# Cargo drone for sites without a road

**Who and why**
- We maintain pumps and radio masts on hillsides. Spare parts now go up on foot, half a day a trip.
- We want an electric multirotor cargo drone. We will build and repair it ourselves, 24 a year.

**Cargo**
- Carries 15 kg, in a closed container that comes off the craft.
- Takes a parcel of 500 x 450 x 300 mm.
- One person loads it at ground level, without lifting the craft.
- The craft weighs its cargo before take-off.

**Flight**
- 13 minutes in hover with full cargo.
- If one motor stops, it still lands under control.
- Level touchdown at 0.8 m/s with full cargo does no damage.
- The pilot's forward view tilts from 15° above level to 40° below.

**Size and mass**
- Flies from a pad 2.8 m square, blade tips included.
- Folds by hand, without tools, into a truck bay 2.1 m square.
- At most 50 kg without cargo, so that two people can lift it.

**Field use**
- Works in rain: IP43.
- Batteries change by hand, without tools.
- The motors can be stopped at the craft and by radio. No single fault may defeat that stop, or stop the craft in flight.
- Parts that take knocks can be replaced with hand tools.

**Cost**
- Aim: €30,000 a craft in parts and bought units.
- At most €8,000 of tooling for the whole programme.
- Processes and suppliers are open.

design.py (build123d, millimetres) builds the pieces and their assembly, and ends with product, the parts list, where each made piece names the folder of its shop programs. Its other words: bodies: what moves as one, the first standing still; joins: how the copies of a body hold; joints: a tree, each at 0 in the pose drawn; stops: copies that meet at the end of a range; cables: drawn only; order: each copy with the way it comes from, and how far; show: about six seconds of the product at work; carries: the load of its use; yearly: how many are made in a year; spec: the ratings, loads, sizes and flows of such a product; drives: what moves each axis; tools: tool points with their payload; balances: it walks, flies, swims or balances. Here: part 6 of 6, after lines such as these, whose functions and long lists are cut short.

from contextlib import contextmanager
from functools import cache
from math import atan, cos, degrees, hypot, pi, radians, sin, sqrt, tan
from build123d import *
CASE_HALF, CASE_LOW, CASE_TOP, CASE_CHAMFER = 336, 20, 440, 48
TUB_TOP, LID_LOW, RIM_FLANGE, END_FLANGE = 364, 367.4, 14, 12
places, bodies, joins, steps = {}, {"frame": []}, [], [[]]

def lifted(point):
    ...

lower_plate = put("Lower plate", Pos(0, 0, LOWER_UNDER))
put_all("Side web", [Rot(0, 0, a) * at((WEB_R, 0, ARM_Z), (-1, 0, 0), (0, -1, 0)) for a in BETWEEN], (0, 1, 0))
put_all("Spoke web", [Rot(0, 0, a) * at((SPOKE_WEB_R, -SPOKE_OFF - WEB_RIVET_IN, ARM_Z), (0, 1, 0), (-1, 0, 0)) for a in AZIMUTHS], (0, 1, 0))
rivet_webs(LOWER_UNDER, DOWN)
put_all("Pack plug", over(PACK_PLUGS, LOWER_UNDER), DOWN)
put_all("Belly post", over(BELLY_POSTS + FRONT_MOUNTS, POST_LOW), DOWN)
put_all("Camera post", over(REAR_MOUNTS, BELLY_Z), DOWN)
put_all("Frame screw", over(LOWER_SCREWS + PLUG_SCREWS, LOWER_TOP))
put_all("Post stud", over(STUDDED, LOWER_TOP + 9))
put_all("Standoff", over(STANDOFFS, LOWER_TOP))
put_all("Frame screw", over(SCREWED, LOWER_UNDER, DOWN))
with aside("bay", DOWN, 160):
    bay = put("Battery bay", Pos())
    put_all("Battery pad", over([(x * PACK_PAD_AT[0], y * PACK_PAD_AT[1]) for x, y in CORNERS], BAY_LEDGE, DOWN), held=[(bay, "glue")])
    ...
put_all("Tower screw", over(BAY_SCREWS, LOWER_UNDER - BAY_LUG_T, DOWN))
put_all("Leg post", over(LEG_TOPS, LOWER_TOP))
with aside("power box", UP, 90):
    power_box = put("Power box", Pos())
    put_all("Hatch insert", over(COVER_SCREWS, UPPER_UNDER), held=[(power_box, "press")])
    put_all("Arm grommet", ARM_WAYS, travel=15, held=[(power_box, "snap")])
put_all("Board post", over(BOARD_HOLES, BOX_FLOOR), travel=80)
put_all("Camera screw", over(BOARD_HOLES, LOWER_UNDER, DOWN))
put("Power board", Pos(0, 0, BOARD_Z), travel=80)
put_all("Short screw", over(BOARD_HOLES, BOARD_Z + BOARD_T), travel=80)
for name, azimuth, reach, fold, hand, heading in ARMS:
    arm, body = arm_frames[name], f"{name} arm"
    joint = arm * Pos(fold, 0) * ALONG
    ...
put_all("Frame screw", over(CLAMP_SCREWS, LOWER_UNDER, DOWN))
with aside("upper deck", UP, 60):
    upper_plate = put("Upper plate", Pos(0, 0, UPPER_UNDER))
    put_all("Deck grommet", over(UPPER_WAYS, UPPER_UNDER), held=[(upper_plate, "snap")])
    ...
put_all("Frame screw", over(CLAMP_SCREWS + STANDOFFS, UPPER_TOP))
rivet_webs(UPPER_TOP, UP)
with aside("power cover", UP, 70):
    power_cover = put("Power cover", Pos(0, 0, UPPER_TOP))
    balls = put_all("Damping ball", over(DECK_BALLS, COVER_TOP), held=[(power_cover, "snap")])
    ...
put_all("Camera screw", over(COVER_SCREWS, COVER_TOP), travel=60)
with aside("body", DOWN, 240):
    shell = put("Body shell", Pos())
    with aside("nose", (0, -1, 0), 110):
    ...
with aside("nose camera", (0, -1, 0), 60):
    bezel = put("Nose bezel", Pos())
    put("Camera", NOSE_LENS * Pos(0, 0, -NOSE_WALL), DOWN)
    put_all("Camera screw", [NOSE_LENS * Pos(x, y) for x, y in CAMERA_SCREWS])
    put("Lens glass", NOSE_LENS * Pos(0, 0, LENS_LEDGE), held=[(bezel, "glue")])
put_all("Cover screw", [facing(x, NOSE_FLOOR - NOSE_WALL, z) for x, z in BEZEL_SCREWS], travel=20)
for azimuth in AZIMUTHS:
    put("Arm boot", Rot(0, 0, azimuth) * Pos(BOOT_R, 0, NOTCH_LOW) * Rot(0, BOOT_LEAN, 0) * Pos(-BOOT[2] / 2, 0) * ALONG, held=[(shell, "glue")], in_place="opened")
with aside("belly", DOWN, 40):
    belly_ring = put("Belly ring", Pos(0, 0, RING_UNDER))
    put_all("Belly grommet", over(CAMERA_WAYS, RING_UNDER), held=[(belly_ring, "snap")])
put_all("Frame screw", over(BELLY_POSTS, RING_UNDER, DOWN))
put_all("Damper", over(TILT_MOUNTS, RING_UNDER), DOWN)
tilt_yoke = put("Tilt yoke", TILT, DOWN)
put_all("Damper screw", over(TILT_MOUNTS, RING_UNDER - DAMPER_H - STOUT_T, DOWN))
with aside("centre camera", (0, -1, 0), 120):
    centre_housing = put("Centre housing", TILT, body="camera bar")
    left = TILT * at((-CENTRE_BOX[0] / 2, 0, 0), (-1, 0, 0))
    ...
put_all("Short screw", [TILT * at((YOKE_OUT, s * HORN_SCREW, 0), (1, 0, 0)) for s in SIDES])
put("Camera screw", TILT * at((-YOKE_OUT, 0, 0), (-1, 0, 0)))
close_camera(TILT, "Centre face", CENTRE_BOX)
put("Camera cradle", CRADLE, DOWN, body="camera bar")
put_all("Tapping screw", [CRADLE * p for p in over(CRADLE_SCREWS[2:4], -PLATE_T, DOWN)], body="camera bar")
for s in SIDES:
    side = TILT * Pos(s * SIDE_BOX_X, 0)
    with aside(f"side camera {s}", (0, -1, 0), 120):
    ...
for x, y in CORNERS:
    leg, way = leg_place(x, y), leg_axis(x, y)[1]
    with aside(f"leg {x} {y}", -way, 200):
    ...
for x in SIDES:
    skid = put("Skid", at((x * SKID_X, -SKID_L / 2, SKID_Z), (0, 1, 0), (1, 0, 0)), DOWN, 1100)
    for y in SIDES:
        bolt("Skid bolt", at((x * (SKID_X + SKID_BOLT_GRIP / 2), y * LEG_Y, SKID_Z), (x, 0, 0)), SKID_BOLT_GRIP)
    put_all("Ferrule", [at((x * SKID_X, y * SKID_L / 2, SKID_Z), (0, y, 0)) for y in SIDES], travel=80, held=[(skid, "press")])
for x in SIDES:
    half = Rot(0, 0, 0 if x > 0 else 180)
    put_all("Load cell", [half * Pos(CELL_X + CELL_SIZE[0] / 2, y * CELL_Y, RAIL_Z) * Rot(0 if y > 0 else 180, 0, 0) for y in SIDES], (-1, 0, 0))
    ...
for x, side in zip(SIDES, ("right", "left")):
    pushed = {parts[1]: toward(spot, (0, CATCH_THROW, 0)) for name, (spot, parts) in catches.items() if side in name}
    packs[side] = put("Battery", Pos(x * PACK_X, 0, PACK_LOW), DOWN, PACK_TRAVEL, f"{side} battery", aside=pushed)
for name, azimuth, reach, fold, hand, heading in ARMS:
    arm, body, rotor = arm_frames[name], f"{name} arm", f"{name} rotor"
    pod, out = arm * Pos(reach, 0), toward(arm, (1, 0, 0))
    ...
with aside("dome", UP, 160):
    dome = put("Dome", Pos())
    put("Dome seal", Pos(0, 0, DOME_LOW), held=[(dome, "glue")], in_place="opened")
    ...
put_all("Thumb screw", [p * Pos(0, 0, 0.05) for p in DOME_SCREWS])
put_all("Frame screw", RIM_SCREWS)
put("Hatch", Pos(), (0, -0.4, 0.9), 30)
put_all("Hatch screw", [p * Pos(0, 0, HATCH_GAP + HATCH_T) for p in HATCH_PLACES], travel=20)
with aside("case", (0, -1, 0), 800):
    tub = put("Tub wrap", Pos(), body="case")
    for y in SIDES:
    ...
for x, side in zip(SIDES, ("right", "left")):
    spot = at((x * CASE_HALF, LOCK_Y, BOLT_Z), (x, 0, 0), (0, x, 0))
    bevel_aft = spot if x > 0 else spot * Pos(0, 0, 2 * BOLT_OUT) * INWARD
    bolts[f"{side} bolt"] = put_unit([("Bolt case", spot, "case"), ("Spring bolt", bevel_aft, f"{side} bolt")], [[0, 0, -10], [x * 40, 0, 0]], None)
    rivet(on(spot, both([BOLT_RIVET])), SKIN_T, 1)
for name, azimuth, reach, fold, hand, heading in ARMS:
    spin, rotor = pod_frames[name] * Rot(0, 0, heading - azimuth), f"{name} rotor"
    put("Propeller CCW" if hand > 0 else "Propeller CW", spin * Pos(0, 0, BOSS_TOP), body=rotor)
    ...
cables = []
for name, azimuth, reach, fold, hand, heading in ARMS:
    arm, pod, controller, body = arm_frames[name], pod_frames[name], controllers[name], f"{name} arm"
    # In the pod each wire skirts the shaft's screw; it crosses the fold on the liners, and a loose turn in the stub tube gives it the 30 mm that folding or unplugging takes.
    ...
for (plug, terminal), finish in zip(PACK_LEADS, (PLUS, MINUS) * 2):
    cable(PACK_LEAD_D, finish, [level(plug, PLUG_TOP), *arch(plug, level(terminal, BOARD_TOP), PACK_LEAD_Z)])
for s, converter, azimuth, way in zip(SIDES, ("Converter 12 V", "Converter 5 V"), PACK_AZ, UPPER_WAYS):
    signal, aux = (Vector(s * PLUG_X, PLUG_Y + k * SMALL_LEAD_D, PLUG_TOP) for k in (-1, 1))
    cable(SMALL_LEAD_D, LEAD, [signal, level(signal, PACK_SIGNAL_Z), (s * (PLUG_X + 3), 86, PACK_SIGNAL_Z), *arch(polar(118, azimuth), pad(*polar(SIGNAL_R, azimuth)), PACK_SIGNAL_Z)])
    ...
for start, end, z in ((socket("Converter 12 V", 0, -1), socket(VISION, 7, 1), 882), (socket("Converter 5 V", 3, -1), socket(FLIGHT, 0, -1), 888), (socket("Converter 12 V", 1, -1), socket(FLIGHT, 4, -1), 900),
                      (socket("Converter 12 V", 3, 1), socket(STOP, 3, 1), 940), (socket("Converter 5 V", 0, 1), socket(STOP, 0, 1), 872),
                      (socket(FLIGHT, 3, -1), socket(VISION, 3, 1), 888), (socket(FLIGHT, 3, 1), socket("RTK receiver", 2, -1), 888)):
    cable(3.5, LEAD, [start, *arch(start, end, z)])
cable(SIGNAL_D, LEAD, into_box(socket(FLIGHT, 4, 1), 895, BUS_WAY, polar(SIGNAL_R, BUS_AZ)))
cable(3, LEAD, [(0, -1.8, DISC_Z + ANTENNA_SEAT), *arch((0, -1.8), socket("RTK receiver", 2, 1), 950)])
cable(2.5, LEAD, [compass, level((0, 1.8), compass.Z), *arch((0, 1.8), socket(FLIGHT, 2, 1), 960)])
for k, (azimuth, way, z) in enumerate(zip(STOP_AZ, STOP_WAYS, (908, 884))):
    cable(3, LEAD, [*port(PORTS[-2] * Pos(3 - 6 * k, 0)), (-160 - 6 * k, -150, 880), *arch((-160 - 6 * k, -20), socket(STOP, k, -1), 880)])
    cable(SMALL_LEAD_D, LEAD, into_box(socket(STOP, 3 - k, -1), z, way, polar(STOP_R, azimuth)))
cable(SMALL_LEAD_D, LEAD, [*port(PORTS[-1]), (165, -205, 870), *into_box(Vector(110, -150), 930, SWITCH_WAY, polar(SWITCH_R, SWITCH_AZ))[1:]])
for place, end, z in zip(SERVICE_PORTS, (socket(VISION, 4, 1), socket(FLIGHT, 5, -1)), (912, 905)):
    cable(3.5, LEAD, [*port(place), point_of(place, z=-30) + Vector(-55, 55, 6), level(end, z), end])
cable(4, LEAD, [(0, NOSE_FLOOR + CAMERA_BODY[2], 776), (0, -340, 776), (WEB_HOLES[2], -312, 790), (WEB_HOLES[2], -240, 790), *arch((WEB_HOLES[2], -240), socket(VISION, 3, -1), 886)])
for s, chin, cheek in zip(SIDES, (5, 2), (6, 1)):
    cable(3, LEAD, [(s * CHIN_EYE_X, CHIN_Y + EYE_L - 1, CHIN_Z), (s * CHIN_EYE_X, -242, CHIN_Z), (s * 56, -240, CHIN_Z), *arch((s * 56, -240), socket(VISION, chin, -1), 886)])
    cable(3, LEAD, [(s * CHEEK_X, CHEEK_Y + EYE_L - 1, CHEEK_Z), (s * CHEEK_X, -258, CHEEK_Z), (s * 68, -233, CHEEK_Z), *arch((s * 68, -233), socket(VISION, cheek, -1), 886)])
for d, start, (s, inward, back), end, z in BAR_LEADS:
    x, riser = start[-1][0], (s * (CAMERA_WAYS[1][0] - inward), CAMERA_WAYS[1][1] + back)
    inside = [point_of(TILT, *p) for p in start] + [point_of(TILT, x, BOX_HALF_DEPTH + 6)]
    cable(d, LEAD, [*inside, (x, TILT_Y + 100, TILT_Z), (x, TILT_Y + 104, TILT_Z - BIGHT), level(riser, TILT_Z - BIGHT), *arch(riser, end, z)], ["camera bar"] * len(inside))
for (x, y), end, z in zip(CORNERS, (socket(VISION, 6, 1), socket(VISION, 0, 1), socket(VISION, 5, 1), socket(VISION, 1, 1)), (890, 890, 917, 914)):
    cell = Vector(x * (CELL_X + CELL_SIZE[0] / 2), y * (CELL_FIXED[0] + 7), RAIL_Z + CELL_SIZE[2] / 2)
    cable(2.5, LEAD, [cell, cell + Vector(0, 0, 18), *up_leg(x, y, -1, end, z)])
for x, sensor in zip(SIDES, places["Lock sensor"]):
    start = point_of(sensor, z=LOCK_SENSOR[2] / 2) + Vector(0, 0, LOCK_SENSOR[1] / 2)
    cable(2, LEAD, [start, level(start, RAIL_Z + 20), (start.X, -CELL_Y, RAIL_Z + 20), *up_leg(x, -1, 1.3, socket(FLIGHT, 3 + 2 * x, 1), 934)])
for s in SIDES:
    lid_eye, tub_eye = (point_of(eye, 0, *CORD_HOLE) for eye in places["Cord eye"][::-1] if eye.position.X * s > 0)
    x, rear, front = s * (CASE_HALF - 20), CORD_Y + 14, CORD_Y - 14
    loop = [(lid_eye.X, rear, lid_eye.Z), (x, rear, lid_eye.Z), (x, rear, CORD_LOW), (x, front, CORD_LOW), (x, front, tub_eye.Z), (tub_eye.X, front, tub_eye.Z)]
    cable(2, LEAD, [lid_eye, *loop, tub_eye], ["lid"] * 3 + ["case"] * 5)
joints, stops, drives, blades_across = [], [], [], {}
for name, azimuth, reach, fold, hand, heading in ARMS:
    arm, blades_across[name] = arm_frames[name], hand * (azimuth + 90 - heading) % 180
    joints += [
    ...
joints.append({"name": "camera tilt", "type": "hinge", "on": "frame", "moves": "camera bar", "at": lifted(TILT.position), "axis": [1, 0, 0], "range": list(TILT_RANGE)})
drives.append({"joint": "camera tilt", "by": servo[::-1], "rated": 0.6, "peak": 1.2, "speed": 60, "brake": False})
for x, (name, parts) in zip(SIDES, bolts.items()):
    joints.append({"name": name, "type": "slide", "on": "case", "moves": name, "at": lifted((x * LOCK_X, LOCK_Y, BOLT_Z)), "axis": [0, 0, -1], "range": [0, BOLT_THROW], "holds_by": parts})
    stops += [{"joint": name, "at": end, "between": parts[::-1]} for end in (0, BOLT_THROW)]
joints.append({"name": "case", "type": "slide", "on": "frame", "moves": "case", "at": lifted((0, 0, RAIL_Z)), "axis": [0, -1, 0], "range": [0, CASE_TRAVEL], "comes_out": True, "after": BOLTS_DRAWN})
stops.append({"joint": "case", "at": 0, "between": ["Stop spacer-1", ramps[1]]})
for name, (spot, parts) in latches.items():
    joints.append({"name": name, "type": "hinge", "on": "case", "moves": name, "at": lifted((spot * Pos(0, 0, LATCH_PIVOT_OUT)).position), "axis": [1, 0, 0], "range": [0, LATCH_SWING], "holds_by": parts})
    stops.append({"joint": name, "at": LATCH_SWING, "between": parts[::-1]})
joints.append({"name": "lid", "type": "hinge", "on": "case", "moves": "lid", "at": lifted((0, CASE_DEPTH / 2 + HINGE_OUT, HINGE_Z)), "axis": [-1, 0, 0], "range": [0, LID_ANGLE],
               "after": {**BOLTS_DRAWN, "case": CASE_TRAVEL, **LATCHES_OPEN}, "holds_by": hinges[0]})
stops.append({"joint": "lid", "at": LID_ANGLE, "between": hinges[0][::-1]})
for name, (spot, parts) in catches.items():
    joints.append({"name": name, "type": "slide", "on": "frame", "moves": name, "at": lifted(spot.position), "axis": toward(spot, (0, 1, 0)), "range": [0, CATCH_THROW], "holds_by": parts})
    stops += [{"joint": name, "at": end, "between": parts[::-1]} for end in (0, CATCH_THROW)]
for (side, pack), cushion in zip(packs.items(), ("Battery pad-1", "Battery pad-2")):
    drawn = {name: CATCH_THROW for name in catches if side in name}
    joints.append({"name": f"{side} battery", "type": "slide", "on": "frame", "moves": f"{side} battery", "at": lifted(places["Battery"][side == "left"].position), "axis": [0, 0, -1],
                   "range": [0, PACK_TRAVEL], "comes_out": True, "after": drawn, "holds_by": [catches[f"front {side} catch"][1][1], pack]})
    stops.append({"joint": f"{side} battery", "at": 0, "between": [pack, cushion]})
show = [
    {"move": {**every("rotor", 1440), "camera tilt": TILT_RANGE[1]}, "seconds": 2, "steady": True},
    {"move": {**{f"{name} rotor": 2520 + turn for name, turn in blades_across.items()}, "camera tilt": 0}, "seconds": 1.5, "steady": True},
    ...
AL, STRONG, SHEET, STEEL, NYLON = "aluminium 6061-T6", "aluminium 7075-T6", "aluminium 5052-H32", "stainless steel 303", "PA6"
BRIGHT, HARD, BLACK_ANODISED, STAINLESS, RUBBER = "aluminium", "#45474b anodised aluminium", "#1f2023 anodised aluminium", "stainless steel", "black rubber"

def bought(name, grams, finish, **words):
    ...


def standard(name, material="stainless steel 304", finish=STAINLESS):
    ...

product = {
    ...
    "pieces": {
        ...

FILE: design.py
        "Strap loop": bought("footman loop 25 mm", 4, STAINLESS, material="stainless steel 304"),
        "Vent plug": bought("push-in pressure vent plug 6 mm", 0.5, RUBBER, material="silicone"),
        "Climate logger": bought("wireless temperature and humidity logger", 25, "white plastic"),
        "Rivet 1.22": standard("RIVET 3x1.22", SHEET, BRIGHT),
        "Rivet 1.61": standard("RIVET 3x1.61", SHEET, BRIGHT),
        "Rivet 1.82": standard("RIVET 3x1.82", SHEET, BRIGHT),
        "Rivet 2.11": standard("RIVET 3x2.11", SHEET, BRIGHT),
        "Rivet 2.42": standard("RIVET 3x2.42", SHEET, BRIGHT),
        "Rivet 2.51": standard("RIVET 3x2.51", SHEET, BRIGHT),
        "Rivet 2.72": standard("RIVET 3x2.72", SHEET, BRIGHT),
        "Rivet 3.12": standard("RIVET 3x3.12", SHEET, BRIGHT),
    },
    "bodies": bodies,
    "joins": joins,
    "joints": joints,
    "stops": stops,
    "drives": drives,
    "tools": [{"on": tub, "at": lifted((0, 0, (CASE_LOW + TUB_TOP) / 2)), "payload_kg": 15}],
    "carries": [{"on": [tub], "newtons": 150}],
    "balances": True,
    "cables": cables,
    "order": steps[0],
    "show": show,
    # The dome sheds rain, and boots close the arms' notches. Cooling air still passes the belly and the pods, but all that carries the packs' voltage is shut in the power box, potted or coated.
    "spec": {"grams": 36400, "volts": 51.8, "watts": 8200, "ip": 43, "run_hours": 0.22,
             "loads": [{"on": "Bearing tower-1", "newtons": 170, "way": [0, 0, 1]}]},  # a rotor's full thrust: six lift 1.8 times the loaded craft
}
